Hello,

We build small vertical machining centres with three axes. Our customers cut housings and manifolds that take four or five set-ups, and they lose time and accuracy at each one. We want a tilting rotary table that bolts onto the machine's own table and adds the two missing axes under the machine's control. We expect to fit 300 a year.

The work face should be at least 120 mm across and take 12 mm T-nuts (ISO 299) and 40 mm centring plugs. Bar of 30 mm must pass through the middle. We need endless rotation at 35 rpm, and tilt at 14 rpm from 10 degrees below level to 100 degrees above it. Work weighs up to 30 kg level and 15 kg tilted, with its centre of mass up to 100 mm off the face.

During a cut, each axis must hold 500 N m, and the face must bear 3,500 N pressing squarely anywhere on it. Tilted work must not drop when power fails. Play from wear must come out without taking the unit off the machine.

Z travel is short, so the level work face may stand at most 260 mm above the machine table. Keep the unit within 620 mm wide, 520 mm deep and 300 mm high at any tilt, without cables, and under 100 kg for the shop crane. Our tables have 14 mm T-slots, 63, 100 or 125 mm apart, for M12 bolts.

It will live in flood coolant and chips. We supply dry air at 4.9 bar through 1/4 inch fittings, and two cabinet drives for 200 V servo motors up to 1 kW. The electrics must follow IEC 60204-1.

A machine-tool accessory shop will build it. It can't grind threads or gear teeth, and it won't buy special gear cutters.

Regards

## Design

**What the work asks of each axis**

- Tilted work: 15 kg × 9.81 × (85 + 100 mm) = 27 N m about the tilt axis, with the work face 85 mm from that axis.
- Cutting force at the rim: 3,500 N × 67.5 mm = 236 N m, below the 500 N m that each clamp must hold.
- The drives only position the work. The clamps carry the cut.

**1. Carry the head at both ends**

A head hung from one side leaves more open space, but its bearing sits 124 mm from the spindle axis and would see 3,500 N × 0.124 m = 434 N m of tipping. I put a second bearing on the other side, 264 mm from the first, so the two share the load.

- The right end has a crossed roller bearing, 80 × 120 × 16, which alone fixes the head endways.
- The left end has a cylindrical roller bearing, 120 × 150 × 16, which floats endways and doesn't fight heat growth.

The tilt axis is 150 mm above the machine table. The head sweeps a radius of about 118 mm, and the base's top is 125 mm below the axis. The level work face stands at 150 + 85 = 235 mm.

**2. Put the rotary motor inside the trunnion**

An 80 mm motor can't hang below the head, where at most 45 mm is free. A fixed motor driving through the tilt axis would turn the work whenever the head tilts. So the motor sits on the tilt axis in a hollow trunnion with a 108 mm bore, and swings with the head. Its leads hang in a loop between a post on the trunnion and a stay in the fixed left case. The tilt motor is fixed behind the tilt housing.

**3. Drive both axes through worms**

Direct-drive motors have no gear play, but they hold nothing without power. A single-start worm gives 60:1 in one step.

- Rotary axis: three 25-tooth gears lead from the motor to the worm, 75 mm away. Two equal gears would each be 78 mm over the teeth and stick out of the head. At 2,500 rpm the face turns at 2,500 / 60 = 41.7 rpm.
- Tilt axis: a 25:50 pair makes 120:1, so 2,000 rpm gives 16.7 rpm.
- The worm's lead angle is 3.86 degrees. In oil that may still run back, so the tilt motor has a spring-applied brake: 2.4 N m × 120 = 288 N m, before friction helps.

**4. Take up wear by moving the worm endways**

Moving the worm toward the wheel would change the centre distance and spoil the contact. Instead, the two flanks have leads that differ by 3%, so the thread thickens toward its holder. Each millimetre of endways shift changes the play by 0.03 mm. Push and pull screws move the holder 2.5 mm in, which takes up 0.075 mm of wear, or 1.5 mm out.

The worms are 31CrMoV9. They are cut to size, nitrided and polished, because the flanks can't be ground. The wheels are CuSn12 bronze, and their teeth are milled on five axes, which needs no special hob.

**5. Multiply the clamp's friction faces**

The piston area is π/4 × (150² − 70²) = 13,800 mm², which gives 6.8 kN at 4.9 bar. Springs, seals and disc bending take about 1.9 kN by estimate, and 4.9 kN remains.

- One disc with two faces at 60 mm radius and a friction of 0.1 holds 4,900 × 2 × 0.06 × 0.1 = 59 N m.
- Ten rotor discs have 20 faces and hold about 590 N m.

Splined discs would slide easily but rattle by their play. These discs are screwed fast at hub or rim, and slots let them flex endways. They are 0.5 mm spring steel. Twelve springs per axis push the piston back, and a pressure switch reports clamped at 4.5 bar and released at 0.25 bar.

**6. Lead the cutting force into iron, not screws**

Force on the face passes through the spindle's shoulder and the bearing to a ledge in the head, 108 to 120 mm in diameter. That is 3,500 N / 2,150 mm² = 1.6 MPa at the centre; at the rim, tipping adds up to about 4 MPa. The head, tilt housing, ring support and base are GJL-300 iron, which casts and machines well and damps chatter. Spindle and tilt shaft are 42CrMo4 with hardened seal lands. The spindle's bore is 35 mm at its narrowest.

The motor plate and the motor cases carry no cut, so they are aluminium and weigh about 4.9 kg. In steel they would weigh 14.4 kg and bring the unit to 106 kg, too much for the shop crane.

**7. Fit the customer's tables**

Two 14 mm guide blocks align the base. Its open bolt slots are 45 mm long and reach T-slots 100 to 126 mm either side of the guided one, which covers all three spacings. The faceplate is 135 mm across, with two crossing 12 mm T-slots and a 40 mm bore.

**8. Stop the tilt in three stages**

The working range is −17 to +107 degrees. A proximity switch trips 1 degree beyond each end, and 10 mm steel pins stop the head 3 degrees further on.

**9. Keep coolant out and earth every case**

Lip seals close the shafts. The motor cases are welded 2.5 mm aluminium sheet with screwed lids, bonded washers and gaskets or liquid sealant. Sheet guards shield the cable entries. Lids and entry plates have their own earth wires, since paint and gaskets break the contact. The studs for these wires are aluminium too, as steel ones can't be welded to the sheet.

**Making, at 300 a year**

- Iron pieces: sand cast, stress relieved, then machined. They need draft, stock on machined faces, and bearing seats finished in line.
- Shafts and rings: turned; running seats are ground.
- Spur gears: hobbed with a standard module 1.5 hob, then nitrided.
- Clamp discs and spacers: laser cut from hardened strip, so their thicknesses are stock ones.
- Cases: laser cut from soft 5754 aluminium, folded to one bend radius of 2.5 mm, TIG welded and powder coated. The volume doesn't justify press tools.
- Bought: motors, bearings, seals, valves, switches, glands, plugs and screws.

**Assembly**

1. Build the worm cartridges, pistons, covers and motors on the bench.
2. Fit worm, main bearing, retaining ring and front seal into the head.
3. Swing the wheel in aslant so that its throat closes round the worm. Push the spindle through, clock the wheel true and screw it down.
4. Stack the clamp discs, then add piston and cover.
5. Add the middle gear, trunnion and tilt shaft to the head.
6. Fit worm, bearing and wheel into the tilt housing, push the head's shaft through, and build that clamp. Add the tilt gear and the motor plate.
7. Slide on the ring support and its bearing, and screw both castings to the base.
8. Mount motors, cases, valves and wiring, and close the lids.
9. Fit faceplate and guide blocks, fill with oil and test.

**Check against the brief**

| Target | Verdict |
|---|---|
| Face 120 mm, 12 mm T-nuts, 40 mm plug | Met: 135 mm, both interfaces fit |
| 30 mm bar | Missed for long bar: the bore is 35 mm, but a bar can stick out only 45 mm behind the level head before it meets the base, and at 90 degrees the cable guard, hose and cable of the tilt motor's case stand in its path; see change 2 |
| 35 and 14 rpm | Met: 41.7 and 16.7 rpm |
| Tilt −10 to +100 degrees | Met: −17 to +107 |
| 30 kg level, 15 kg tilted | To be tested |
| 500 N m held | Not shown: discs 590 N m, but about 520 N m at 4.5 bar, when the switch reports clamped. Test their friction, and see below for their screws |
| 3,500 N on the face | To be tested for bearing life and deflection |
| No drop on power failure | Tilt axis met: 288 N m of brake against 27 N m of work. Rotary axis missed: it has no brake, so off-centre work might turn its worm; see change 1 |
| Wear taken up in place | Missed for the spur gears, which can't be adjusted; see change 3. Met for the worm gears: 0.075 mm |
| Work face under 260 mm | Met: 235 mm |
| 620 × 520 × 300 mm | Met: about 560 × 469 × 268 mm |
| Under 100 kg | Not shown: 106.1 − 9.5 + 0.6 kg of oil = about 97 kg by estimate; cables and hoses add about 1 kg, and change 1 as much again. Take some iron out of the castings, and weigh all parts before the crane lifts the unit |
| T-slots and M12 bolts | Met: 100, 125 and 2 × 63 = 126 mm all lie within the slots' reach |
| Air and drives | Met: 4.9 bar, 1/4 inch, two 750 W motors; brake, valves and switches also need 24 V from the cabinet |
| Coolant; IEC 60204-1 | To be tested: sealing under flood, earth continuity and insulation |
| No gear grinding or special cutters | Met: worms polished, wheels milled, spur gears cut with a standard hob |

**Weak spots still open**

- Twelve M6 screws at 15 N m pull about 12.5 kN each, so the disc hubs hold 150 kN × 0.034 m × 0.1 = 510 N m. Eight M5 screws at 9 N m hold the fixed discs' rims with 72 kN × 0.07 m × 0.1 = 504 N m. Both leave 2% or less on an assumed friction, so 500 N m isn't safe yet: add fitted pins through hubs and rims, and size them, before release.
- The encoders sit on the motors and don't see gear play. Two rotary spur meshes with 0.12 mm each add 0.24 / 18.75 / 60 rad, or 44 seconds of arc, at the face, and the worm gear's 0.02 mm adds 0.02 / 60 rad, or 69 seconds. Positions should be approached from one side; ask the buyer what error the work allows.
- Milling a wheel's teeth takes about 5.5 hours by estimate, or 3,300 hours a year for 600 wheels. One machine on a 40-hour week gives 2,080, so 300 units a year need a second machine or shift, which the shop has yet to confirm.
- The right motor case stands about 6 mm above the level work face and the left one 1 mm, or 5 mm at two screw heads, so short tools and wide work need care at the sides. If the buyer finds them in the way, both cases must come down.
- The tilt drive could overload its worm wheel, so the control must cap motor torque at 2.4 N m, which the buyer must still agree to.

**Changes to make next**

The model that follows has none of these yet. All three hold up its release, as do the clamp pins and lighter castings named above.

1. Give the rotary motor a brake like the tilt motor's: 2.4 N m × 60 = 144 N m. It adds 0.7 kg and 35 mm, just where the motor's leads hang, so widen the left case by as much: 560 + 35 = 595 mm overall, within the 620 mm. With 0.3 kg more sheet, the unit then weighs about 98 kg without cables. Work out how the leads, with two brake wires more, hang clear of the longer motor at every tilt.
2. Move the tilt motor's cable entry, cables and hose out of the bar's path: the guard ends 8 mm from the spindle's axis, and the bar needs 15 mm. Work out a new place for the entry and new runs for its lines. Ask the buyer whether 45 mm behind the level head is enough; the height limit allows only 25 mm more.
3. Split the tilt gear and the first and last of the three rotary gears into halves that springs turn against each other, to close worn play. Work out springs, teeth and how the halves stay in line while the motors slide their gears in blind.

design.py (build123d, millimetres) builds the pieces and their assembly, and ends with product, the parts list, where each made piece names the folder of its shop programs. Its other words: bodies: what moves as one, the first standing still; joins: how the copies of a body hold; joints: a tree, each at 0 in the pose drawn; stops: copies that meet at the end of a range; couples: gears, screws, belts and cables; springs: their two ends; order: each copy with the way it comes from, and how far; show: about six seconds of the product at work; stands: false if it is held, hung or bolted down; mounted: what a wall, door or bench holds; bends: pressed aside as the other moves; carries: the load of its use; yearly: how many are made in a year; spec: the ratings, loads, sizes and flows of such a product; harnesses: wires and cables with their ends, holds and runs, cut to length; fills: oil, gas, sand, potting or vacuum in a vessel, not drawn; tolerances: datums, sizes and fits that matter, by piece. Part 1 of 3:

FILE: design.py
import math
from collections import namedtuple

from build123d import *


# A pattern of holes into a plane. kind: drill, tap, ream or flat; sink: a counterbore's diameter and depth.
Holes = namedtuple("Holes", "plane points d depth kind sink", defaults=("drill", (0, 0)))
PITCH = {3: 0.5, 4: 0.7, 5: 0.8, 6: 1, 8: 1.25, 10: 1.5, 13.16: 1.337, 18: 1.5}
TAP_DRILL = {3: 2.5, 4: 3.3, 5: 4.2, 6: 5, 8: 6.8, 10: 8.5, 13.16: 11.8, 18: 16.5}
G14 = 13.16  # pipe thread G1/4, ISO 228
EDGE, PLAY, TIGHT = 0.5, 0.03, 0.03  # chamfer on turned edges; clearance of a register, off the shaft; interference of a bearing ring
PRESS = 0.01  # a hole in grey iron that alone holds a 10 mm pin is reamed so much undersize, and half of it for a 6 mm pin
UP, DOWN = (Align.CENTER, Align.CENTER, Align.MIN), (Align.CENTER, Align.CENTER, Align.MAX)


def polar(r, angles):
    return [(r * math.cos(math.radians(a)), r * math.sin(math.radians(a))) for a in angles]


def opposed(r, angles):
    return polar(r, [a + half for half in (0, 180) for a in angles])


def top(z):
    return Plane.XY.offset(z)


def under(z):
    return Plane((0, 0, z), x_dir=(1, 0, 0), z_dir=(0, 0, -1))


# Both axes are built alike. Their z runs from the worm wheel toward the clamp, x along the worm, y up.
CENTRE_HEIGHT, BASE_HEIGHT, TILT_WHEEL_X, SUPPORT_X = 150, 25, 154, -108
FOOT = BASE_HEIGHT - CENTRE_HEIGHT
NOSE, FRONT, RING_SEAT, BEARING_FRONT, BEARING_BACK, CLAMP_SEAT, BACK, COVER_FACE = -60, -50, -42, -38, -22, 23, 72, 80
GEAR_FACE, GEAR_FLOOR, HOLDER_FACE, HEAD_RIGHT, HEAD_STEP = -93, -68, 55, 88, 68
TRUNNION_REGISTER, SHAFT_REGISTER = (80, 0, 3.3), (50, 0, 4.5)
HEAD_CROWN = [(BACK, 92), (0, 108), (FRONT, 100)]
HEAD_BELLY = [(FRONT, -89), (0, -90.5), (BACK, -88)]
RING_RECESS = (125.6, RING_SEAT + 0.3, RING_SEAT + 1.5)  # for an O-ring 120 x 2
CYLINDER_END, SHAFT_END, RIM = 57.5, 79.5, 70  # the air enters a relief behind the cylinder, so no seal passes its hole
CAVITY = [(149, FRONT, RING_RECESS[1]), RING_RECESS, (120, RING_RECESS[2], BEARING_BACK), (108, BEARING_BACK, -16), (130, -16, CLAMP_SEAT),
          (150, CLAMP_SEAT, CYLINDER_END), (152, CYLINDER_END, BACK)]
HOUSING_HALF, HOUSING_CORNER, HOUSING_BEVEL, SIDE_COVER = 93, 38, 14, 12
SIDE_HALF, SIDE_POCKET = HOUSING_HALF - 1.5, (176, 0, 9)
SUPPORT_BODY, SUPPORT_WIDTH = 30, 40
SUPPORT_BORES = [(150, 0, 12), (142, 12, 24), (150 - TIGHT, 24, SUPPORT_WIDTH)]
BASE_REAR, BASE_FRONT, BASE_PARTING, SUPPORT_PARTING = -130, 146, 16, 18
BASE_OUTLINE = [(-146, -95), (-104, -95), (-104, BASE_REAR - 4), (226, BASE_REAR - 4), (226, BASE_FRONT + 4), (-146, BASE_FRONT + 4)]  # as cast
KEYWAY_Y = (BASE_FRONT + BASE_REAR) / 2
BOLT_SLOT, BASE_SLOTS = (14, 45), [(-95, BASE_FRONT), (185, BASE_FRONT), (28, BASE_REAR), (78, BASE_REAR)]  # M12 bolts in ISO 299 T-slots 50, 63, 100 or 125 apart
BASE_POCKETS = [(-94, -98, 86, 90), (2, -72, 96, 64), (134, -112, 62, 104), (-80, 24, 72, 84), (2, 24, 96, 104), (134, 24, 62, 66)]  # corner and size, underneath
BASE_POCKET_DEPTH = 15
GUIDE = (25, 14, 10)  # guide block 14 h7 for a T-slot 14, half of it in the keyway
DRAFT = 1.2
TILT_LIMITS, OVERRUN = (-18, 108), 3
TILT_RANGE = [TILT_LIMITS[0] - OVERRUN, TILT_LIMITS[1] + OVERRUN]

# Gearing: rotary 25:25:25 and 60:1, tilt 25:50 and 60:1
WORM_MODULE, WHEEL_TEETH, WORM_CENTRES, LEAD_ANGLE, WORM_BORE, LEAD_IN, HOLDER_ROOM = 2, 60, 75, 3.86, 42, 1, 61
WHEEL_PITCH_D = WORM_MODULE * WHEEL_TEETH / math.cos(math.radians(LEAD_ANGLE))
WORM_PITCH_D = 2 * WORM_CENTRES - WHEEL_PITCH_D
WORM_LEAD = math.pi * WHEEL_PITCH_D / WHEEL_TEETH
DUAL_LEAD, THREAD_TIP, THREAD_HALF, PRESSURE_ANGLE = 0.015, 0.7, 18, 20  # one flank's lead is longer, the other's shorter, by this share
FLANK, THROAT = math.tan(math.radians(PRESSURE_ANGLE)), WORM_PITCH_D / 2 - WORM_MODULE
WORM_BACKLASH, THRUST_SEAT, HOLDER_FLANGE, HOLDER_END = 0.02, 37.5, 58, 63  # push and pull screws move the worm 2.5 in or 1.5 out: 0.03 less or more backlash a millimetre
SPUR_MODULE, PINION_TEETH, GEAR_TEETH, BACKLASH = 1.5, 25, 50, 0.06
IDLER_Y = SPUR_MODULE * PINION_TEETH
TILT_MOTOR_Y = SPUR_MODULE * (PINION_TEETH + GEAR_TEETH) / 2 - WORM_CENTRES
TILT_GEAR_ROOMS = [(82, -WORM_CENTRES), (43, TILT_MOTOR_Y)]  # diameter and height
ROTARY_GEAR_ROOMS, HEAD_WORM_END = [(43, 0), (43, IDLER_Y)], -85
SHAFT_D, KEY, KEY_FLOOR, KEYWAY_TOP = 19, (16, 6, 6), 6, 12.3  # DIN 6885 key 6 x 6
GEAR_SEAT, GEAR_LENGTH, TEETH_FROM, MOTOR_SEAT, JOURNAL = -60, 22, 10, 12, 39
WORM_KEY_Z, MOTOR_KEY_Z = GEAR_SEAT - GEAR_LENGTH / 2, MOTOR_SEAT + 1 + GEAR_LENGTH / 2

# Clamp: rotor discs are screwed fast to the wheel and stator discs to the casting; slots let their rims flex along the axis, so it has no play.
# Twelve springs return the piston with 870 N against 480 N of seal drag at most
AIR_BAR, DISC, SPACER, DISC_PAIRS, PACK_RING, PACK_FROM, PISTON_FLANGE = 4.9, 0.5, 0.6, 10, 2.5, 28, 49
DISC_GAP, LAYERS = (SPACER - DISC) / 2, [PACK_FROM + k * (DISC + SPACER) for k in range(DISC_PAIRS + 1)]
HUB_FACE, ROTOR_TOP, STATOR_TOP, PISTON_FACE = PACK_FROM + DISC_GAP, LAYERS[-2] + DISC_GAP + DISC, LAYERS[-1] + SPACER, LAYERS[-1] + 0.1
ROTOR_DISC, ROTOR_HUB, STATOR_DISC, STRAP_D = (130, 55.2), 80, (149, 110), 140
LUGS, LUG = (40, 140, 220, 320), (66.4, 21)  # their angles; inner radius and width
ROTOR_SLOTS, STATOR_SLOTS = [(42, (0, 120, 240), 102, 1.6), (49.5, (60, 180, 300), 102, 1.6)], (65.9, LUGS, 72, 1)  # radius, angles, span, width
STROKE = round(PISTON_FACE - PACK_FROM - 2 * DISC_PAIRS * DISC, 2)
SPRING, SPRINGS = dict(wire=1.2, outer=7, active_coils=9, free_length=23, fitted_length=17), opposed(67, (-20, 20, 56, 72, 108, 124))
STOP_RADIUS, STOP_ANGLE, DOWEL = 84, 225, (10, 32)
STOP_GAP = 2 * math.degrees(math.asin(DOWEL[0] / 2 / STOP_RADIUS))

# Turned pieces: steps (diameter, from, to) of the outside, then of the bore
SLEEVE = [(38 - PLAY, 64, 66), (55, 66, COVER_FACE)], [(35, 64, COVER_FACE)]
COVER = [(69.85, PISTON_FLANGE, 64), (152 - PLAY, 64, BACK), (174, BACK, COVER_FACE)], [(58, PISTON_FLANGE, BACK), (72, BACK, COVER_FACE)]
TRUNNION = [(80 - PLAY, -3, 0), (164, 0, MOTOR_SEAT), (125, MOTOR_SEAT, JOURNAL), (120 + TIGHT, JOURNAL, RIM)], [(70, -3, 10.8), (74, 10.8, MOTOR_SEAT), (108, MOTOR_SEAT, RIM)]  # servo 80 seat
SPINDLE = [(90, NOSE, BEARING_FRONT), (80, BEARING_FRONT, -22.3), (55 - PLAY, -22.3, 41), (54, 41, 66)], [(55, NOSE, -48), (35, -48, 63.5), (38, 63.5, 66)]  # nose 90 h7, 55 H7
TILT_SHAFT = [(50 - PLAY, -70, -66), (128, -66, -52), (90, -52, BEARING_FRONT), SPINDLE[0][1], (55 - PLAY, -22.3, SHAFT_END)], [(35, -70, 10), (38, 10, SHAFT_END)]
FACEPLATE = [(135, -25, 0), (55 - PLAY, 0, 6)], [(40, -25, 6)]
T_SLOT = dict(throat=12, head=19, head_height=8, floor=20)  # ISO 299 T-slot 12
BEARING_RING = [(148, FRONT, RING_SEAT), (120 - PLAY, RING_SEAT, BEARING_FRONT)], [(110, FRONT, RING_SEAT), (106, RING_SEAT, BEARING_FRONT)]
WHEEL = [(92, BEARING_BACK, -10), (126.5, -10, 10), (82, 10, HUB_FACE)], [(55, BEARING_BACK, HUB_FACE)]
CLAMP_PLATE = [(149.5, CLAMP_SEAT, PACK_FROM)], [(STATOR_DISC[1], CLAMP_SEAT, PACK_FROM)]
PISTON = [(125, PISTON_FACE, PISTON_FLANGE), (149.8, PISTON_FLANGE, 56.5), (146, 56.5, 62), (80, 62, 64)], [(114, PISTON_FACE, 50), (70, 50, 64)]
WORM = [(SHAFT_D - 0.01, -81.5, -59.5), (20.01, -59.5, -48), (24, -48, -THREAD_HALF), (WORM_PITCH_D + 2 * WORM_MODULE, -THREAD_HALF, THREAD_HALF), (24, THREAD_HALF, 30), (20, 30, THRUST_SEAT), (15, THRUST_SEAT, 61.5)], []
HOLDER = [(WORM_BORE - PLAY, 35, HOLDER_FLANGE), (60, HOLDER_FLANGE, HOLDER_END)], [(27, 35, THRUST_SEAT), (32, THRUST_SEAT, HOLDER_END)]
CAP_FLANGE, CAP_END = HOLDER_END + 0.7, 68.5  # the flange stands clear of the holder, so that the cap clamps even the narrowest bearing pair
HOLDER_CAP = [(32 - PLAY, 55.5, CAP_FLANGE), (60, CAP_FLANGE, CAP_END)], [(26, 55.5, 62.5)]  # with the holder, it stands proud of the head's side
PINION, TILT_GEAR = [([(26, 0, 1), (32, 1, TEETH_FROM), (SPUR_MODULE * (n + 2), TEETH_FROM, GEAR_LENGTH)], [(SHAFT_D, 0, GEAR_LENGTH)]) for n in (PINION_TEETH, GEAR_TEETH)]
IDLER = [(22, 2.5, TEETH_FROM), PINION[0][2], (22, GEAR_LENGTH, 23.5)], [(13.99, 2.5, 23.5)]
SNAP_GROOVE, CAP_GROOVE = (117.7, JOURNAL + 16, JOURNAL + 18.2), (29.6, 57.5, 59.7)
PISTON_GROOVE, HUB_GROOVE, COVER_GROOVE, HOLDER_GROOVE, THREAD_RELIEF = (144.7, 50.6, 54.6), (64.7, 55, 59), (147, 65.5, 69.5), (38.8, 47, 49.8), (13.5, 53.5, 55.5)
# Edges by diameter and z, with the length and end diameter of their chamfer: lead-ins for seals, and the sharp rims of the motor's O-ring recess
CHAMFERS = {(150, CYLINDER_END): (2.5, 152), (152, BACK): (2, 153.5), (70, 64): (2.5, 72), (55, SHAFT_END): (4, 51), (55, 66): (2.5, 53), (70, 10.8): (0.1, 70.2), (74, MOTOR_SEAT): (0.1, 74.2)}
NOTCH, SWITCH_GAP, SWITCH_SPACER = (12, 10), 1, 2  # the limit switch sees the trunnion's rim from below until a notch comes
NOTCHES = [180 + a + math.copysign(math.degrees(NOTCH[0] / TRUNNION[0][-1][0]), a) for a in TILT_LIMITS]


def drive_face(y):
    """The face of head or housing that the motor's pinion goes into: z outward, x up."""
    return Plane((GEAR_FACE, y, 0), x_dir=(0, 1, 0), z_dir=(-1, 0, 0))


def worm_plane(side):
    """A worm above (1) or below (-1) its wheel: z toward the holder, x toward the wheel."""
    return Plane((0, side * WORM_CENTRES, 0), x_dir=(0, -side, 0), z_dir=(1, 0, 0))


def foot_face():
    return Plane((0, FOOT, 0), x_dir=(1, 0, 0), z_dir=(0, -1, 0))


BASE_AT = Pos(0, 0, GUIDE[2] / 2)
HEAD_AT = BASE_AT * Pos(0, 0, CENTRE_HEIGHT) * Plane.XZ.location
HOUSING_AT = BASE_AT * Pos(TILT_WHEEL_X, 0, CENTRE_HEIGHT) * Plane.YZ.location
SUPPORT_AT = BASE_AT * Plane((SUPPORT_X, 0, CENTRE_HEIGHT), x_dir=(0, -1, 0), z_dir=(-1, 0, 0)).location
CORNERS = range(45, 360, 90)

COVER_HOLES = Holes(top(COVER_FACE), opposed(81, (-15, 15, 45, 67.5, 90, 112.5, 135)), 5.5, 8, sink=(9.5, 5.2))
JACK_TAPS = Holes(top(COVER_FACE), opposed(81, (-24, 24, 52, 128)), 5, 8, "tap")
RIM_TAP = Holes(Plane(Rot(0, 0, 97) * Plane.YZ.offset(COVER[0][2][0] / 2).location), [(0, (BACK + COVER_FACE) / 2)], 4, 6, "tap")
SLEEVE_HOLES = Holes(top(COVER_FACE), polar(22.5, range(0, 360, 45)), 4.5, 14, sink=(7.5, 5))
SLEEVE_TAPS = Holes(top(COVER_FACE), polar(22.5, [a - 22.5 for a in CORNERS]), 4, 6, "tap")
REAR_TAPS = Holes(top(BACK), [(-86, 86), (47, 86)], 5, 6, "tap")
CROWN_TAPS = Holes(Plane.ZX.offset(102), [(54, x) for x, _ in REAR_TAPS.points], 6, 12, "tap", (9, 5))
FILLER_TAP = Holes(top(BACK), [(-79, 63)], 18, 15, "tap")
FILLER_WAY = FILLER_TAP._replace(d=8, depth=60, kind="drill")
RING_HOLES = Holes(under(FRONT), polar(67, range(0, 360, 45)), 5.5, 8, sink=(9.5, 5))
WHEEL_HOLES = Holes(top(HUB_FACE), polar(33.75, range(0, 360, 90)), 6.6, HUB_FACE - BEARING_BACK, sink=(10.5, 7))
ROTOR_HOLES = WHEEL_HOLES._replace(points=polar(33.75, [a + b for a in CORNERS for b in (-22.5, 0, 22.5)]), sink=(0, 0))
WHEEL_TAPS = Holes(top(-22.3), WHEEL_HOLES.points + ROTOR_HOLES.points, 6, 13.5, "tap")
STATOR_TAPS = Holes(top(CLAMP_SEAT), polar(STRAP_D / 2, [a + b for a in LUGS for b in (-4.5, 4.5)]), 5, 12.5, "tap")
STATOR_HOLES = Holes(top(PACK_FROM), STATOR_TAPS.points, 5.5, PACK_FROM - CLAMP_SEAT)
SPRING_POCKETS = Holes(under(PISTON_FLANGE), SPRINGS, 7.5, STATOR_TOP + PACK_RING + SPRING["fitted_length"] - PISTON_FLANGE, "flat")
TAIL_TAPS = Holes(top(66), SLEEVE_HOLES.points, 4, 9, "tap")
FACEPLATE_HOLES = Holes(under(-25), polar(36, [a + b for a in CORNERS for b in (-14, 14)]), 9, 25, sink=(14, 10))
NOSE_TAPS = Holes(under(NOSE), FACEPLATE_HOLES.points, 8, 12.5, "tap")
FLANGE_HOLES = Holes(top(-52), polar(55, (55, 125, 235, 270, 305)), 9, 14, sink=(14, 8.5))
CAP_HOLES = Holes(top(CAP_END), polar(26, (72, 126, -72, -126)), 4.5, CAP_END - CAP_FLANGE)  # a key reaches them all past the tilt shaft's flange
HOLDER_HOLES = CAP_HOLES._replace(plane=top(HOLDER_END), depth=HOLDER_END - HOLDER_FLANGE)
PUSH_TAPS = HOLDER_HOLES._replace(points=polar(25, (90, 108, -90, -108)), d=5, kind="tap")
PUSH_HOLES = CAP_HOLES._replace(points=PUSH_TAPS.points, d=5.5)
WORM_TAP = Holes(under(-81.5), [(0, 0)], 6, 12, "tap")
SET_TAP = Holes(Plane((0, 16, 5.5), x_dir=(1, 0, 0), z_dir=(0, 1, 0)), [(0, 0)], 5, 8, "tap")
TRUNNION_HOLES = Holes(top(MOTOR_SEAT), polar(46, (70, 110, 160, 200, 250, 290)), 6.6, 12, sink=(11, 6.5))
MOTOR_TAPS = Holes(top(MOTOR_SEAT), polar(45, CORNERS), 6, 12, "tap")  # servo 80: circle 90, spigot 70
AIR_Z, AIR_IN = 60, 47  # where the air enters the cylinder, and the trunnion's floor
TRUNNION_AIR = Holes(top(MOTOR_SEAT), [(0, -AIR_IN)], 5, 12, "tap")
POST_TAP = TRUNNION_AIR._replace(points=[(0, AIR_IN)])
AIR_RECESS = Holes(drive_face(0), [(0, -(AIR_Z + AIR_IN) / 2)], 22, 1.5, "flat")
HOUSING_AIR = Holes(drive_face(0), [(0, -AIR_Z)], 5, 7, "tap")
AIR_WAY = HOUSING_AIR._replace(d=4, depth=20, kind="drill")
IDLER_HOLE = Holes(drive_face(0).offset(GEAR_FACE - GEAR_FLOOR), [(IDLER_Y, 0)], 10, 11, "ream")
DOG_HOLE = Holes(Plane((HEAD_RIGHT, 0, 0), x_dir=(0, 0, -1), z_dir=(1, 0, 0)), polar(STOP_RADIUS, [STOP_ANGLE]), DOWEL[0] - PRESS, 18, "ream")
STOP_HOLES = Holes(under(FRONT), polar(STOP_RADIUS, [-(STOP_ANGLE + TILT_RANGE[0] - STOP_GAP), -(STOP_ANGLE + TILT_RANGE[1] + STOP_GAP)]), DOWEL[0] - PRESS, 18, "ream")
MOTOR_PLATE, PLATE_THICK = ((-104, -72), (90, 50)), 14
PLATE_BACK = MOTOR_SEAT - PLATE_THICK
MOTOR_PLATE_HOLES = Holes(top(MOTOR_SEAT), [(u, v) for u in (-94, -20, 55) for v in (-58, 40)], 6.6, PLATE_THICK, sink=(11, 7.5))
MOTOR_PLATE_PINS = Holes(top(MOTOR_SEAT), [(-92, -40), (55, 20)], 6, PLATE_THICK, "ream")
HOUSING_PINS = Holes(drive_face(TILT_MOTOR_Y), MOTOR_PLATE_PINS.points, 6 - PRESS / 2, 13, "ream")
MOTOR_PLATE_TAPS = Holes(top(MOTOR_SEAT), [(u, v) for u in (-56, 75) for v in (-58, 38)], 6, 9.5, "tap")  # blind, as oil stands behind the plate
PLATE_MOTOR_TAPS = MOTOR_PLATE_TAPS._replace(points=MOTOR_TAPS.points)
MOTOR_PLATE_AIR = Holes(top(MOTOR_SEAT), [(-TILT_MOTOR_Y, -AIR_Z)], 14, PLATE_THICK)
DRAIN_TAP = Holes(top(MOTOR_SEAT), [(-90.5, 0)], G14, PLATE_THICK, "tap")
HEAD_OIL_TAPS = Holes(Plane.XZ.offset(91), [(0, 13), (25, 4)], G14, 18.5, "tap", (19, 4))  # drain, and the sight glass that is read with the table level
BREATHER_TAP = Holes(under(FRONT), [(-30, -86)], G14, 12, "tap")  # above the oil at every tilt
OIL_TAPS = Holes(Plane.YZ.offset(HOUSING_HALF), [(30, 0), (-25, 0)], G14, 17.5, "tap", (19, 3))  # breather, which is the filler too, and sight glass
HOUSING_FEET = Holes(foot_face(), [(x, z) for x in (-58, 58) for z in (-37, 59)], 10, 19, "tap")
HOUSING_DOWELS = Holes(foot_face(), [(-30, -37), (30, 59)], 10, 17, "ream")
SUPPORT_FEET = Holes(foot_face(), [(x, 19) for x in (-72, -30, 30, 72)], 10, 19, "tap")
SUPPORT_TAPS = Holes(top(SUPPORT_WIDTH), [(x, y) for x in (-72, 72) for y in (-85, 38)], 6, 12, "tap")
SUPPORT_EARTH, PLATE_EARTH = Holes(top(SUPPORT_WIDTH), [(50, -108)], 5, 11, "tap"), MOTOR_PLATE_TAPS._replace(points=[(-56, -10)], d=5)
SWITCH_TAPS = Holes(top(SUPPORT_WIDTH), [(-8, -85), (8, -85)], 3, 10, "tap")
GREASE_TAP = Holes(Plane.ZY.offset(93), [(SUPPORT_PARTING, 0)], 6, 8, "tap", (12, 2))
SIDE_COVER_HOLES = Holes(top(SIDE_COVER), polar(95, CORNERS), 6.6, SIDE_COVER, sink=(11, 6.5))
LIFTING_TAPS = Holes(top(BASE_HEIGHT), [(-60, 124), (125, 124), (-76, -112), (53, -112)], 10, 18, "tap")  # for eye bolts DIN 580 M10, 30 or more from any wall
GUIDE_HOLE = Holes(top(GUIDE[2]), [(0, 0)], 6.6, GUIDE[2], sink=(11, 6.5))
GUIDE_TAPS = Holes(under(GUIDE[2] / 2), [(-110, -KEYWAY_Y), (190, -KEYWAY_Y)], 6, 11, "tap")


def spots(holes, at=Location(), lift=0):
    """Where a screw's head bears in each hole of a pattern."""
    return [at * holes.plane.location * Pos(u, v, lift - holes.sink[1]) for u, v in holes.points]


def below(holes, at):
    return [(p.position.X, -p.position.Y) for p in spots(holes, at)]


BASE_HOLES = Holes(under(0), below(HOUSING_FEET, HOUSING_AT) + below(SUPPORT_FEET, SUPPORT_AT), 11, BASE_HEIGHT, sink=(18, 11))
BASE_DOWELS = Holes(top(BASE_HEIGHT), [(x, -y) for x, y in below(HOUSING_DOWELS, HOUSING_AT)], DOWEL[0], DOWEL[1] / 2, "ream")


def axis_holes(side):
    """Taps for cylinder cover, retaining ring, stator discs and worm holder."""
    return [Holes(top(BACK), COVER_HOLES.points, 5, 11, "tap"), Holes(under(RING_SEAT + 0.3), RING_HOLES.points, 5, 10.5, "tap"), STATOR_TAPS,
            Holes(worm_plane(side).offset(HOLDER_FACE), CAP_HOLES.points, 4, 11, "tap")]


HEAD_HOLES = [AIR_RECESS, AIR_WAY, *axis_holes(1), REAR_TAPS, CROWN_TAPS, FILLER_TAP, FILLER_WAY, HEAD_OIL_TAPS, Holes(*HEAD_OIL_TAPS[:2], 8, 35), BREATHER_TAP, Holes(*BREATHER_TAP[:2], 8, 38),
              IDLER_HOLE, DOG_HOLE, Holes(drive_face(0), TRUNNION_HOLES.points, 6, 12.5, "tap"), Holes(DOG_HOLE.plane, FLANGE_HOLES.points, 8, 13, "tap")]
HOUSING_HOLES = [*axis_holes(-1), HOUSING_AIR, AIR_WAY, STOP_HOLES, OIL_TAPS, Holes(OIL_TAPS.plane, OIL_TAPS.points, 8, 42), HOUSING_FEET, HOUSING_DOWELS,
                 Holes(drive_face(TILT_MOTOR_Y), MOTOR_PLATE_HOLES.points, 6, 12.5, "tap"), HOUSING_PINS,
                 Holes(top(BACK), SIDE_COVER_HOLES.points, 6, 12.5, "tap")]
SUPPORT_HOLES = [SUPPORT_FEET, SUPPORT_TAPS, SUPPORT_EARTH, SWITCH_TAPS, GREASE_TAP, Holes(GREASE_TAP.plane, GREASE_TAP.points, 2, 23)]

# Motor cases of welded sheet, each measured from its rear left bottom corner
SHEET, BEND_R, FRAME, GASKET, GASKET_GAP, WASHER = 2.5, 2.5, 5, 2, 1.7, 1.5
MID = SHEET / 2
LEFT_AT, LEFT_W, LEFT_D, LEFT_H, LEFT_STEP, LEFT_NARROW, LEFT_CORNER = BASE_AT * Pos(-300, -228, 6), 192, 323, 230, 130, 152, 37
RIGHT_AT, RIGHT_W, RIGHT_D, RIGHT_H, RIGHT_STEP, RIGHT_INSET = BASE_AT * Pos(48, -316, 51), 204, 209, 190, 126, 49
ENTRY, ENTRY_WINDOW, GUARD_HEIGHT, GLAND_HOLE = (154, 112), (118, 78), 36, 20.5  # for M20 x 1.5 glands
# Folded pieces: the plane of the section, its middle line, and its length
LEFT_HOOD = Plane.YZ, [(MID, 0), (MID, LEFT_H - MID), (LEFT_D - MID - LEFT_CORNER, LEFT_H - MID), (LEFT_D - MID, LEFT_H - MID - LEFT_CORNER), (LEFT_D - MID, 0)], LEFT_W
LEFT_WALL = top(SHEET), [(LEFT_W - MID, SHEET), (LEFT_W - MID, LEFT_STEP - MID), (LEFT_NARROW - MID, LEFT_STEP - MID), (LEFT_NARROW - MID, LEFT_D - SHEET)], LEFT_H - 2 * SHEET
RIGHT_HOOD = Plane.XZ.offset(-RIGHT_D), [(0, RIGHT_H - MID), (RIGHT_W - MID, RIGHT_H - MID), (RIGHT_W - MID, 0)], RIGHT_D
RIGHT_TRAY = Plane.YZ, [(0, MID), (RIGHT_D - MID, MID), (RIGHT_D - MID, RIGHT_H - SHEET)], RIGHT_W - SHEET
RIGHT_WALL = top(SHEET), [(MID, 0), (MID, RIGHT_STEP - MID), (RIGHT_INSET + MID, RIGHT_STEP - MID), (RIGHT_INSET + MID, RIGHT_D - SHEET)], RIGHT_H - 2 * SHEET
GUARD = Plane.XY, [(-75, -22), (-75, 28), (-48.5, 54.5), (48.5, 54.5), (75, 28), (75, -22)], GUARD_HEIGHT
LEFT_ENTRY = Plane((97, 0, 164), x_dir=(1, 0, 0), z_dir=(0, -1, 0))
RIGHT_ENTRY = Plane((0, ENTRY[1] / 2 + 1, ENTRY[0] / 2), x_dir=(0, 0, 1), z_dir=(-1, 0, 0))
RIGHT_LID = Plane((RIGHT_W - RIGHT_H / 2, 0, RIGHT_H / 2), x_dir=(1, 0, 0), z_dir=(0, -1, 0))
LEFT_LID = Plane.ZY
LEFT_GLANDS, RIGHT_GLANDS = [(-37, -14), (37, -14), (0, 20)], [(-27, 15), (32, -23), (35, 15)]  # power, signal, air
ENTRY_SCREWS = [(u, v) for u in (-67, 0, 67) for v in (-47, 0, 47) if u or v]
RIGHT_LID_SCREWS = [(u, v) for u in (-81, -27, 27, 81) for v in (-86, 86)] + [(u, v) for u in (-86, 86) for v in (-40, 40)]
LEFT_LID_SCREWS = [(10, v) for v in (10, 86, 161.5, 237, 313)] + [(220, v) for v in (10, 77.5, 145, 212.5, 280)] + [(80, 10), (150, 10), (69, 313), (128, 313), (187, 313)]
LABEL, LABEL_UP = (92, 31, 0.5), 58
LEFT_VALVE = Plane((17, 120, LEFT_H - SHEET), x_dir=(0, 1, 0), z_dir=(0, 0, -1))
RIGHT_VALVE = Plane(RIGHT_LID.location * Pos(60, 0) * Rot(0, 0, 85) * Rot(180, 0, 0))
LEFT_VALVE_HOLES, RIGHT_VALVE_HOLES = [Holes(Plane(p.location * under(-SHEET).location), [(-s, 0), (s, 0)], 5.5, SHEET) for p, s in ((LEFT_VALVE, 36), (RIGHT_VALVE, 54))]
RAIL_TAPS = [Holes(top(FRAME), LEFT_VALVE_HOLES.points + RIGHT_VALVE_HOLES.points, 5, FRAME, "tap"), Holes(top(FRAME), [(-18, 0), (18, 0)], 4, FRAME, "tap")]
VALVE_HOLES = Holes(top(FRAME + 22), RAIL_TAPS[1].points, 4.5, 22, sink=(7.5, 10.5))
LEFT_ENTRY_HOLES, RIGHT_ENTRY_HOLES = [Holes(p, ENTRY_SCREWS, 6.4, SHEET) for p in (LEFT_ENTRY, RIGHT_ENTRY)]  # for clinch nuts M5
LEFT_FRAME_TAPS, RIGHT_FRAME_TAPS = Holes(LEFT_LID, LEFT_LID_SCREWS, 5, FRAME, "tap"), Holes(RIGHT_LID, RIGHT_LID_SCREWS, 5, FRAME, "tap")
LEFT_VENT, RIGHT_VENT = Holes(Plane.ZX.offset(LEFT_D), [(24, 60)], GLAND_HOLE, SHEET), Holes(under(0), [(150, -100)], GLAND_HOLE, SHEET)  # the valves' exhaust
POST_LENGTH, AIR_EXTENSION, CLAMP_TAB, CLAMP_REACH = 160, 50, 1.6, 12  # the rotary motor's leads hang in a loop from a post on the trunnion to a stay in the case
STAY, STAY_TAP = [(SHEET, 38), (151, 38), (151, 92), (138, 92), (120, 62), (SHEET, 62)], Holes(LEFT_LID.offset(-35), [(144, 86)], 5, FRAME, "tap")
ELBOW_OUT, ELBOW_R, ELBOW_TURN, GRIP, CABLE_D, HOSE_D = 30, 20, -22, 30, 14, 14


# ---- features that many pieces share
def outline(steps, side=1):
    """Points (r, z) along an outside (1) or a bore (-1), with the edges that stand out chamfered."""
    points = []
    for k, (d, a, b) in enumerate(steps):
        for z, way, other in ((a, 1, steps[k - 1:k]), (b, -1, steps[k + 1:k + 2])):
            proud = not other or side * (d - other[0][0]) > 2.5 * EDGE
            length, edge = CHAMFERS.get((round(d), z), (EDGE, d - 2 * side * EDGE))
            points += [(edge / 2, z), (d / 2, z + way * length)][::way] if proud else [(d / 2, z)]
    return list(dict.fromkeys(points))


def turn(outside, inside, grooves=()):
    start, end = outside[0][1], outside[-1][2]
    bore = outline(inside, -1) or [(0, start), (0, end)]
    if bore[-1][1] < end:
        bore[-2:] = [(inside[-1][0] / 2, inside[-1][2]), (0, inside[-1][2]), (0, end)]
    with BuildSketch(Plane.XZ) as section:
        Polygon(*outline(outside), *bore[::-1], align=None)
        for d, a, b in grooves:
            with Locations((d / 2, a)):
                Rectangle(5, b - a, align=Align.MIN, mode=Mode.SUBTRACT)
    revolve(section.sketch.faces(), Axis.Z)


def turn_bore(steps):
    with BuildSketch(Plane.XZ) as section:
        Polygon((0, steps[0][1]), *outline(steps, -1), (0, steps[-1][2]), align=None)
    revolve(section.sketch.faces(), mode=Mode.SUBTRACT)


def rounds(steps, plane=Plane.XY, mode=Mode.ADD):
    for d, a, b in steps:
        with Locations(plane.offset(a)):
            Cylinder(d / 2, b - a, align=UP, mode=mode)


def bore(steps, plane=Plane.XY):
    rounds(steps, plane, Mode.SUBTRACT)


def hexagon(flats, a, b, plane=Plane.XY, mode=Mode.ADD):
    with BuildSketch(plane.offset(a)) as section:
        RegularPolygon(flats / 2, 6, major_radius=False)
    extrude(section.sketch, b - a, mode=mode)


def drill(*patterns):
    for h in patterns:
        with Locations(*spots(h, lift=h.sink[1])):
            Cylinder(h.d / 2, h.depth, align=DOWN, mode=Mode.SUBTRACT)
            if h.kind == "tap":
                Cylinder(TAP_DRILL[h.d] / 2, h.depth + 2 * PITCH[h.d], align=DOWN, mode=Mode.SUBTRACT)
            if h.sink[0]:
                Cylinder(h.sink[0] / 2, h.sink[1], align=DOWN, mode=Mode.SUBTRACT)


def hob(module, teeth, a, b):
    """Involute gaps from z = a to b; a tooth stands on +x."""
    r, pressure = module * teeth / 2, math.radians(PRESSURE_ANGLE)
    base, root = r * math.cos(pressure), r - 1.25 * module

    def flank(radius):
        roll = math.acos(min(base / radius, 1))
        half = math.pi / teeth / 2 + BACKLASH / r / 2 + math.tan(roll) - roll - math.tan(pressure) + pressure
        return radius * math.cos(half), radius * math.sin(half)

    with BuildSketch() as gap:
        with BuildLine():
            side = Spline([flank(r + k * module) for k in (-0.7, -0.4, 0, 0.5, 1.1)])
            Polyline((root, 0), flank(root), side @ 0)
            Line(side @ 1, (r + 2 * module, 0))
            mirror(about=Plane.XZ)
        make_face()
    cutter = extrude(top(a) * gap.sketch, b - a, dir=(0, 0, 1), mode=Mode.PRIVATE)
    with PolarLocations(0, teeth, 180 / teeth):
        add(cutter, mode=Mode.SUBTRACT)


def worm_flank(side):
    """Lead and middle of the groove that forms a flank (1, -1) or clears the root (0). The thread thickens toward the holder."""
    return WORM_LEAD * (1 - side * DUAL_LEAD), side * (WORM_LEAD / 4 - 1.25 * WORM_MODULE * FLANK - THREAD_TIP / 2)


def wheel_flank(side, holder, z):
    """Points from root to tip of the flank that the worm rolls onto the tooth on +x, in the plane z. The worm's holder lies toward +y (1) or -y (-1)."""
    rise = worm_flank(side * holder)[0] / math.tau
    rolling, deepest, least = rise * WHEEL_TEETH, math.sqrt((THROAT + 2.25 * WORM_MODULE) ** 2 - z ** 2), WORM_CENTRES - WHEEL[0][1][0] / 2
    points = []
    for k in range(6):
        reach = deepest + (least - deepest) * k / 5
        r, x = math.hypot(reach, z), WORM_CENTRES - reach
        along = side * (WORM_LEAD / 4 - WORM_BACKLASH / 2 + (r - WORM_PITCH_D / 2) * FLANK) + rise * math.atan2(z, reach)
        y = (x - rolling) / (side * FLANK * reach / r - rise * z / r ** 2)
        points.append(Vector(x, y, z).rotate(Axis.Z, math.degrees((along - y) / rolling)))
    return points


def key_seat(z, side):
    with BuildSketch(Plane((side * KEY_FLOOR, 0, z), x_dir=(0, 0, 1), z_dir=(side, 0, 0))) as seat:
        SlotOverall(*KEY[:2])
    extrude(seat.sketch, KEY[2], mode=Mode.SUBTRACT)


def fold(plane, line, length):
    with BuildSketch(plane) as section:
        with BuildLine():
            FilletPolyline(*line, radius=BEND_R + MID)
        trace(line_width=SHEET)
    extrude(section.sketch, length, dir=plane.z_dir)


def window(plane, size, at=(0, 0)):
    with BuildSketch(plane) as opening:
        with Locations(at):
            RectangleRounded(*size, 5)
    extrude(opening.sketch, FRAME, both=True, mode=Mode.SUBTRACT)


def punch(points, d):
    with Locations(*points):
        Circle(d / 2, mode=Mode.SUBTRACT)


def arc_slots(r, angles, span, width):
    for a in angles:
        SlotArc(Edge.make_circle(r, start_angle=a - span / 2, end_angle=a + span / 2), width, mode=Mode.SUBTRACT)


def lugs():
    with Locations(*[Rot(0, 0, a) * Pos(LUG[0], 0) for a in LUGS]):
        Rectangle(20, LUG[1], align=(Align.MIN, Align.CENTER))
    Circle(STATOR_DISC[0] / 2, mode=Mode.INTERSECT)
    punch(STATOR_HOLES.points, STATOR_HOLES.d)


def upright(half, height, corner, foot):
    """The outline of a casting that stands on the base, with its top corners cut."""
    with BuildSketch() as shape:
        Polygon((-half, foot), (half, foot), (half, height - corner[1]), (half - corner[1], height), (corner[0] - half, height), (-half, height - corner[0]), align=None)
        fillet(shape.vertices().filter_by(lambda v: v.Y > 0), 10)
    return shape.sketch


def turned(steps, *patterns, grooves=()):
    with BuildPart() as piece:
        turn(*steps, grooves)
        drill(*patterns)
    return piece.part


# ---- castings: the raw shape carries stock on the faces that are machined
def drafted(shape, parting, a, b, taper=DRAFT, mode=Mode.ADD):
    """An outline on the parting, drawn both ways to z = a and b."""
    down, up = [extrude(top(parting) * shape, z - parting, taper=taper, mode=Mode.PRIVATE) for z in (a, b)]
    add(down + up, mode=mode)


def raw_base(stock=0):
    with BuildPart() as base:
        with BuildSketch(mode=Mode.PRIVATE) as plan:
            Polygon(*BASE_OUTLINE, align=None)
            fillet(plan.vertices(), 4)
        drafted(plan.sketch, BASE_PARTING, -3, BASE_HEIGHT + 3)
        with BuildSketch(top(-3)):
            for x, y, *size in BASE_POCKETS:
                with Locations((x, y)):
                    RectangleRounded(*size, 12, align=Align.MIN)
        extrude(amount=BASE_POCKET_DEPTH + 3, taper=5, mode=Mode.SUBTRACT)
        fillet(base.edges().filter_by_position(Axis.Z, BASE_POCKET_DEPTH - 0.1, BASE_POCKET_DEPTH + 0.1), 4)
        with Locations((0, BASE_REAR - 2 * stock, -stock)):
            Box(600, BASE_FRONT - BASE_REAR + 4 * stock, BASE_HEIGHT + 2 * stock, align=(Align.CENTER, Align.MIN, Align.MIN), mode=Mode.INTERSECT)
    return base.part


def make_base():
    with BuildPart() as base:
        add(raw_base())
        with Locations((0, KEYWAY_Y)):
            Box(600, GUIDE[1], GUIDE[2], mode=Mode.SUBTRACT)
        with Locations(*BASE_SLOTS):
            Box(BOLT_SLOT[0], 2 * BOLT_SLOT[1], BASE_HEIGHT, align=UP, mode=Mode.SUBTRACT)
        drill(BASE_HOLES, BASE_DOWELS, GUIDE_TAPS, LIFTING_TAPS)
    return base.part


def raw_housing(stock=0):
    with BuildPart() as housing:
        drafted(Pos(-20, 0) * upright(HOUSING_HALF + 20, HOUSING_HALF, (10, HOUSING_CORNER), FOOT - 10), 0, FRONT - 3, BACK + 3)
        for way, reach in ((Vector(0, 1), HOUSING_HALF), (Vector(1, 1).normalized(), (2 * HOUSING_HALF - HOUSING_CORNER) / math.sqrt(2))):
            split(bisect_by=Plane(way * reach + Vector(0, 0, FRONT + HOUSING_BEVEL), z_dir=way - Vector(0, 0, 1)), keep=Keep.BOTTOM)
        with BuildSketch(mode=Mode.PRIVATE) as machined:
            with Locations((GEAR_FACE - 1.4 * stock, FOOT - 1.4 * stock)):
                Rectangle(300, 300, align=Align.MIN)
        drafted(machined.sketch, 0, FRONT - stock, BACK + stock, DRAFT if stock else 0, Mode.INTERSECT)
    return housing.part


def worm_bores(start, plane):
    bore([(WORM_BORE, start, HOLDER_FACE), (HOLDER_ROOM, HOLDER_FACE, 95)], plane)
    with Locations(plane.offset(HOLDER_FACE)):
        Cone(WORM_BORE / 2, WORM_BORE / 2 + LEAD_IN, LEAD_IN, align=DOWN, mode=Mode.SUBTRACT)


def make_tilt_housing():
    with BuildPart() as housing:
        add(raw_housing())
        turn_bore(CAVITY)
        worm_bores(GEAR_FLOOR, worm_plane(-1))
        for d, y in TILT_GEAR_ROOMS:
            bore([(d, GEAR_FACE - GEAR_FLOOR, 0)], drive_face(y))
        drill(*HOUSING_HOLES)
    return housing.part


def raw_head(stock=0):
    with BuildPart() as head:
        with BuildSketch(Plane.ZY):
            with BuildLine():
                ThreePointArc(*HEAD_CROWN)
                Polyline(HEAD_CROWN[2], (FRONT - 10, 96), (FRONT - 10, -88.5), *HEAD_BELLY, (BACK + 10, -87.5), (BACK + 10, 86), HEAD_CROWN[0])
            make_face()
        extrude(amount=120, both=True)
        with BuildSketch() as front:
            Polygon((GEAR_FACE, -100), (HEAD_RIGHT, -100), (HEAD_RIGHT, HEAD_STEP), (HOLDER_FACE, HEAD_STEP), (HOLDER_FACE, 120), (GEAR_FACE, 120), align=None)
            if stock:
                offset(amount=1.4 * stock, kind=Kind.INTERSECTION)
                fillet(front.vertices(), 4)
        drafted(front.sketch, 0, FRONT - stock, BACK + stock, DRAFT if stock else 0, Mode.INTERSECT)
    return head.part


def make_head():
    with BuildPart() as head:
        add(raw_head())
        turn_bore(CAVITY)
        worm_bores(HEAD_WORM_END, worm_plane(1))
        for d, y in ROTARY_GEAR_ROOMS:
            bore([(d, GEAR_FACE - GEAR_FLOOR, 0)], drive_face(y))
        for (d, _, depth), face in ((TRUNNION_REGISTER, drive_face(0)), (SHAFT_REGISTER, DOG_HOLE.plane)):
            bore([(d, -depth, 0)], face)
        drill(*HEAD_HOLES)
    return head.part


def raw_support(stock=0):
    with BuildPart() as support:
        drafted(upright(93, 93, (36, 36), FOOT - 4), SUPPORT_PARTING, -3, SUPPORT_BODY)
        drafted(upright(88, 85, (40, 40), FOOT - 4), SUPPORT_PARTING, -3, SUPPORT_WIDTH + 3)
        fillet(support.edges(Select.NEW).filter_by_position(Axis.Z, SUPPORT_BODY - 0.1, SUPPORT_BODY + 0.1), 3)
        with Locations((0, FOOT - 2 * stock, -stock)):
            Box(300, 300, SUPPORT_WIDTH + 2 * stock, align=(Align.CENTER, Align.MIN, Align.MIN), mode=Mode.INTERSECT)
    return support.part


def make_ring_support():
    with BuildPart() as support:
        add(raw_support())
        turn_bore(SUPPORT_BORES)
        drill(*SUPPORT_HOLES)
    return support.part


# ---- turned and milled pieces
def make_spindle():
    return turned(SPINDLE, NOSE_TAPS, WHEEL_TAPS, TAIL_TAPS)


def make_tilt_shaft():
    return turned(TILT_SHAFT, FLANGE_HOLES, WHEEL_TAPS)


def make_seal_sleeve():
    return turned(SLEEVE, SLEEVE_HOLES, SLEEVE_TAPS)


def make_trunnion():
    with BuildPart() as trunnion:
        turn(*TRUNNION, [SNAP_GROOVE])
        with Locations(*[Pos(0, 0, RIM) * Rot(0, 0, a) for a in NOTCHES]):
            Box(70, *NOTCH, align=(Align.MIN, Align.CENTER, Align.MAX), mode=Mode.SUBTRACT)
        drill(TRUNNION_HOLES, MOTOR_TAPS, TRUNNION_AIR, POST_TAP)
    return trunnion.part


def make_retaining_ring():
    return turned(BEARING_RING, RING_HOLES)


def make_clamp_plate():
    return turned(CLAMP_PLATE, STATOR_HOLES)


def make_piston():
    return turned(PISTON, SPRING_POCKETS, grooves=[PISTON_GROOVE])


def make_cylinder_cover():
    return turned(COVER, COVER_HOLES, JACK_TAPS, RIM_TAP, grooves=[HUB_GROOVE, COVER_GROOVE])


def make_worm_holder():
    return turned(HOLDER, HOLDER_HOLES, PUSH_TAPS, grooves=[HOLDER_GROOVE])


def make_holder_cap():
    return turned(HOLDER_CAP, CAP_HOLES, PUSH_HOLES, grooves=[CAP_GROOVE])


def make_faceplate():
    d, face, _ = FACEPLATE[0][0]
    with BuildPart() as plate:
        turn(*FACEPLATE)
        with Locations(*[Pos(0, 0, face + T_SLOT["floor"]) * Rot(0, 0, a) for a in (0, 90)]):
            Box(d + 2, T_SLOT["throat"], T_SLOT["floor"], align=DOWN, mode=Mode.SUBTRACT)
            Box(d + 2, T_SLOT["head"], T_SLOT["head_height"], align=DOWN, mode=Mode.SUBTRACT)
        drill(FACEPLATE_HOLES)
    return plate.part


def worm_wheel(holder):
    """A throated wheel, whose teeth touch the dual-lead worm along lines."""
    sections = []
    for z in (-10.5, -7, -3.5, 0, 3.5, 7, 10.5):
        near = Spline(wheel_flank(1, holder, z))
        far = Rot(0, 0, 360 / WHEEL_TEETH) * Spline(wheel_flank(-1, holder, z)[::-1])
        bulge = (far @ 1 - near @ 0).length * 2 / 3
        root = Bezier(far @ 1, far @ 1 + far % 1 * bulge, near @ 0 - near % 0 * bulge, near @ 0)
        sections.append(Wire([curve.edge() for curve in (near, Line(near @ 1, far @ 0), far, root)]))
    gap = Solid.make_loft(sections)
    with BuildPart() as wheel:
        turn(*WHEEL)
        Torus(WORM_CENTRES, THROAT, mode=Mode.SUBTRACT)
        drill(WHEEL_HOLES, ROTOR_HOLES)
        for first in (0, 1):
            with PolarLocations(0, WHEEL_TEETH // 2, first * 360 / WHEEL_TEETH):
                add(gap, clean=False, mode=Mode.SUBTRACT)
    return wheel.part


def make_worm_wheel():
    return worm_wheel(-1)


def make_tilt_wheel():
    return worm_wheel(1)


def make_worm():
    root, depth = WORM_PITCH_D / 2 - 1.25 * WORM_MODULE, 2.5 * WORM_MODULE
    mouth = THREAD_TIP / 2 + depth * FLANK
    with BuildPart() as worm:
        turn(*WORM, [THREAD_RELIEF])
        for lead, middle in map(worm_flank, (1, -1, 0)):
            with BuildSketch(Plane.XZ):
                with Locations((root, middle)):
                    Polygon((0, -THREAD_TIP / 2), (depth, -mouth), (depth, mouth), (0, THREAD_TIP / 2), align=None)
            groove = sweep(path=Edge.make_helix(lead, lead, root), is_frenet=True, mode=Mode.PRIVATE)
            for k in range(-4, 4):
                add(Pos(0, 0, k * lead) * groove, mode=Mode.SUBTRACT)
        key_seat(WORM_KEY_Z, -1)
        drill(WORM_TAP)
    return worm.part


def keyed_gear(steps, teeth, *patterns):
    with BuildPart() as gear:
        turn(*steps)
        hob(SPUR_MODULE, teeth, TEETH_FROM, GEAR_LENGTH)
        Box(KEYWAY_TOP, KEY[1], GEAR_LENGTH, align=(Align.MIN, Align.CENTER, Align.MIN), mode=Mode.SUBTRACT)
        drill(*patterns)
    return gear.part


def make_pinion():
    return keyed_gear(PINION, PINION_TEETH, SET_TAP)


def make_tilt_gear():
    return keyed_gear(TILT_GEAR, GEAR_TEETH)


def make_idler_gear():
    with BuildPart() as gear:
        turn(*IDLER)
        hob(SPUR_MODULE, PINION_TEETH, TEETH_FROM, GEAR_LENGTH)
    return gear.part


def make_motor_plate():
    (u0, v0), (u1, v1) = MOTOR_PLATE
    with BuildPart() as plate:
        with Locations((u0, v0, PLATE_BACK)):
            Box(u1 - u0, v1 - v0, PLATE_THICK, align=Align.MIN)
        bore(TRUNNION[1][:2])  # servo 80 seat
        drill(MOTOR_PLATE_HOLES, MOTOR_PLATE_PINS, MOTOR_PLATE_TAPS, MOTOR_PLATE_AIR, PLATE_MOTOR_TAPS, PLATE_EARTH, DRAIN_TAP)
    return plate.part


def make_side_cover():
    with BuildPart() as cover:
        extrude(upright(SIDE_HALF, SIDE_HALF, (8, HOUSING_CORNER - 1), -SIDE_HALF), SIDE_COVER)
        bore([SIDE_POCKET])
        drill(SIDE_COVER_HOLES)
    return cover.part


def make_guide_block():
    with BuildPart() as block:
        Box(*GUIDE, align=UP)
        drill(GUIDE_HOLE)
    return block.part


# ---- sheet pieces
def flat_ring(size, thickness, *holes):
    with BuildPart() as ring:
        with BuildSketch():
            Circle(size[0] / 2)
            for points, d in (([(0, 0)], size[1]), *holes):
                punch(points, d)
        extrude(amount=thickness)
    return ring.part


def make_rotor_disc():
    with BuildPart() as disc:
        with BuildSketch():
            Circle(ROTOR_DISC[0] / 2)
            punch([(0, 0)], ROTOR_DISC[1])
            punch(ROTOR_HOLES.points, ROTOR_HOLES.d)
            for row in ROTOR_SLOTS:
                arc_slots(*row)
            with PolarLocations(58.5, 36):
                Rectangle(11, 1, mode=Mode.SUBTRACT)  # they let the oil out from between the faces
        extrude(amount=DISC)
    return disc.part


def make_stator_disc():
    with BuildPart() as disc:
        with BuildSketch():
            Circle(STRAP_D / 2)
            lugs()
            punch([(0, 0)], STATOR_DISC[1])
            arc_slots(*STATOR_SLOTS)
        extrude(amount=DISC)
    return disc.part


def make_rotor_spacer():
    return flat_ring((ROTOR_HUB, ROTOR_DISC[1]), SPACER, (ROTOR_HOLES.points, ROTOR_HOLES.d))


def make_stator_spacer():
    with BuildPart() as spacer:
        with BuildSketch():
            Circle(STATOR_DISC[0] / 2)
            punch([(0, 0)], STRAP_D + 2)
            lugs()
        extrude(amount=SPACER)
    return spacer.part


def make_rotor_ring():
    return flat_ring((ROTOR_HUB, ROTOR_DISC[1]), PACK_RING, (ROTOR_HOLES.points, ROTOR_HOLES.d))


def make_stator_ring():
    return flat_ring((STATOR_DISC[0], 126.4), PACK_RING, (STATOR_HOLES.points, STATOR_HOLES.d))


def make_return_spring():
    return flat_ring((SPRING["outer"], SPRING["outer"] - 2 * SPRING["wire"]), SPRING["fitted_length"])


def left_section(inset):
    """The left case seen from its lid, so far inside its skin."""
    with BuildSketch() as section:
        Polygon(*[(max(z, MID), y) for y, z in LEFT_HOOD[1]], align=None)
        offset(amount=MID - inset, kind=Kind.INTERSECTION)
        fillet(section.vertices().filter_by(lambda v: v.X > FRAME), max(BEND_R + SHEET - inset, BEND_R))
    return section.sketch


def left_notch():
    with Locations((LEFT_NARROW, LEFT_STEP, 0)):
        Box(LEFT_W, LEFT_D, LEFT_H, align=Align.MIN, mode=Mode.SUBTRACT)


def right_notch():
    with Locations((0, RIGHT_STEP, 0)):
        Box(RIGHT_INSET, RIGHT_D, RIGHT_H, align=Align.MIN, mode=Mode.SUBTRACT)


def make_left_hood():
    with BuildPart() as hood:
        fold(*LEFT_HOOD)
        left_notch()
        window(LEFT_ENTRY, ENTRY_WINDOW)
        drill(LEFT_ENTRY_HOLES, LEFT_VALVE_HOLES, LEFT_VENT)
    return hood.part


def make_left_floor():
    with BuildPart() as floor:
        with Locations((0, SHEET)):
            Box(LEFT_W, LEFT_D - 2 * SHEET, SHEET, align=Align.MIN)
        left_notch()
    return floor.part


def make_left_wall():
    seat = Plane(LEFT_AT.inverse() * SUPPORT_AT).offset(SUPPORT_WIDTH + SHEET)
    with BuildPart() as wall:
        fold(*LEFT_WALL)
        extrude(LEFT_LID * left_section(SHEET), LEFT_W, dir=(1, 0, 0), mode=Mode.INTERSECT)
        drill(Holes(seat, [(0, 0)], 140, SHEET), Holes(seat, SUPPORT_TAPS.points, 7, SHEET), Holes(seat, SUPPORT_EARTH.points, 6, SHEET), Holes(seat, SWITCH_TAPS.points, 4.5, SHEET))
    return wall.part


def make_left_frame():
    with BuildPart() as frame:
        extrude(LEFT_LID * (left_section(SHEET) - left_section(17)), FRAME, dir=(1, 0, 0))
        drill(LEFT_FRAME_TAPS)
    return frame.part


def make_left_lid():
    with BuildPart() as lid:
        with BuildSketch():
            add(left_section(0))
            punch(LEFT_LID_SCREWS, 5.5)
        extrude(amount=SHEET)
    return lid.part

def make_lid_gasket():
    with BuildPart() as gasket:
        with BuildSketch():
            add(left_section(0.5) - left_section(17))
            punch(LEFT_LID_SCREWS, 5.5)
        extrude(amount=GASKET)
    return gasket.part


def make_right_hood():
    with BuildPart() as hood:
        fold(*RIGHT_HOOD)
        right_notch()
    return hood.part


def make_right_tray():
    seat = Plane(RIGHT_AT.inverse() * DRIVES[1]).offset(MOTOR_SEAT + SHEET)
    with BuildPart() as tray:
        fold(*RIGHT_TRAY)
        right_notch()
        add(make_right_hood(), mode=Mode.SUBTRACT)
        window(seat, (86, 112), (0, -13))
        drill(Holes(seat, MOTOR_PLATE_TAPS.points, 7, SHEET), Holes(seat, PLATE_EARTH.points, 6, SHEET), RIGHT_VENT)
    return tray.part


def make_right_wall():
    with BuildPart() as wall:
        fold(*RIGHT_WALL)
        add(make_right_tray(), mode=Mode.SUBTRACT)
        window(RIGHT_ENTRY, ENTRY_WINDOW)
        drill(RIGHT_ENTRY_HOLES)
    return wall.part


def make_right_frame():
    with BuildPart() as frame:
        with Locations((SHEET, 0, SHEET)):
            Box(RIGHT_W - 2 * SHEET, FRAME, RIGHT_H - 2 * SHEET, align=Align.MIN)
        add(make_right_hood(), mode=Mode.SUBTRACT)
        window(RIGHT_LID, (158, 158))
        drill(RIGHT_FRAME_TAPS)
    return frame.part


def make_right_lid():
    with BuildPart() as lid:
        with BuildSketch(RIGHT_LID):
            RectangleRounded(RIGHT_H, RIGHT_H, 3)
            punch(RIGHT_LID_SCREWS, 5.5)
        extrude(amount=SHEET)
        drill(RIGHT_VALVE_HOLES)
    return lid.part


def make_label_plate():
    with BuildPart() as plate:
        with BuildSketch():
            RectangleRounded(*LABEL[:2], 1)
        extrude(amount=LABEL[2])
    return plate.part
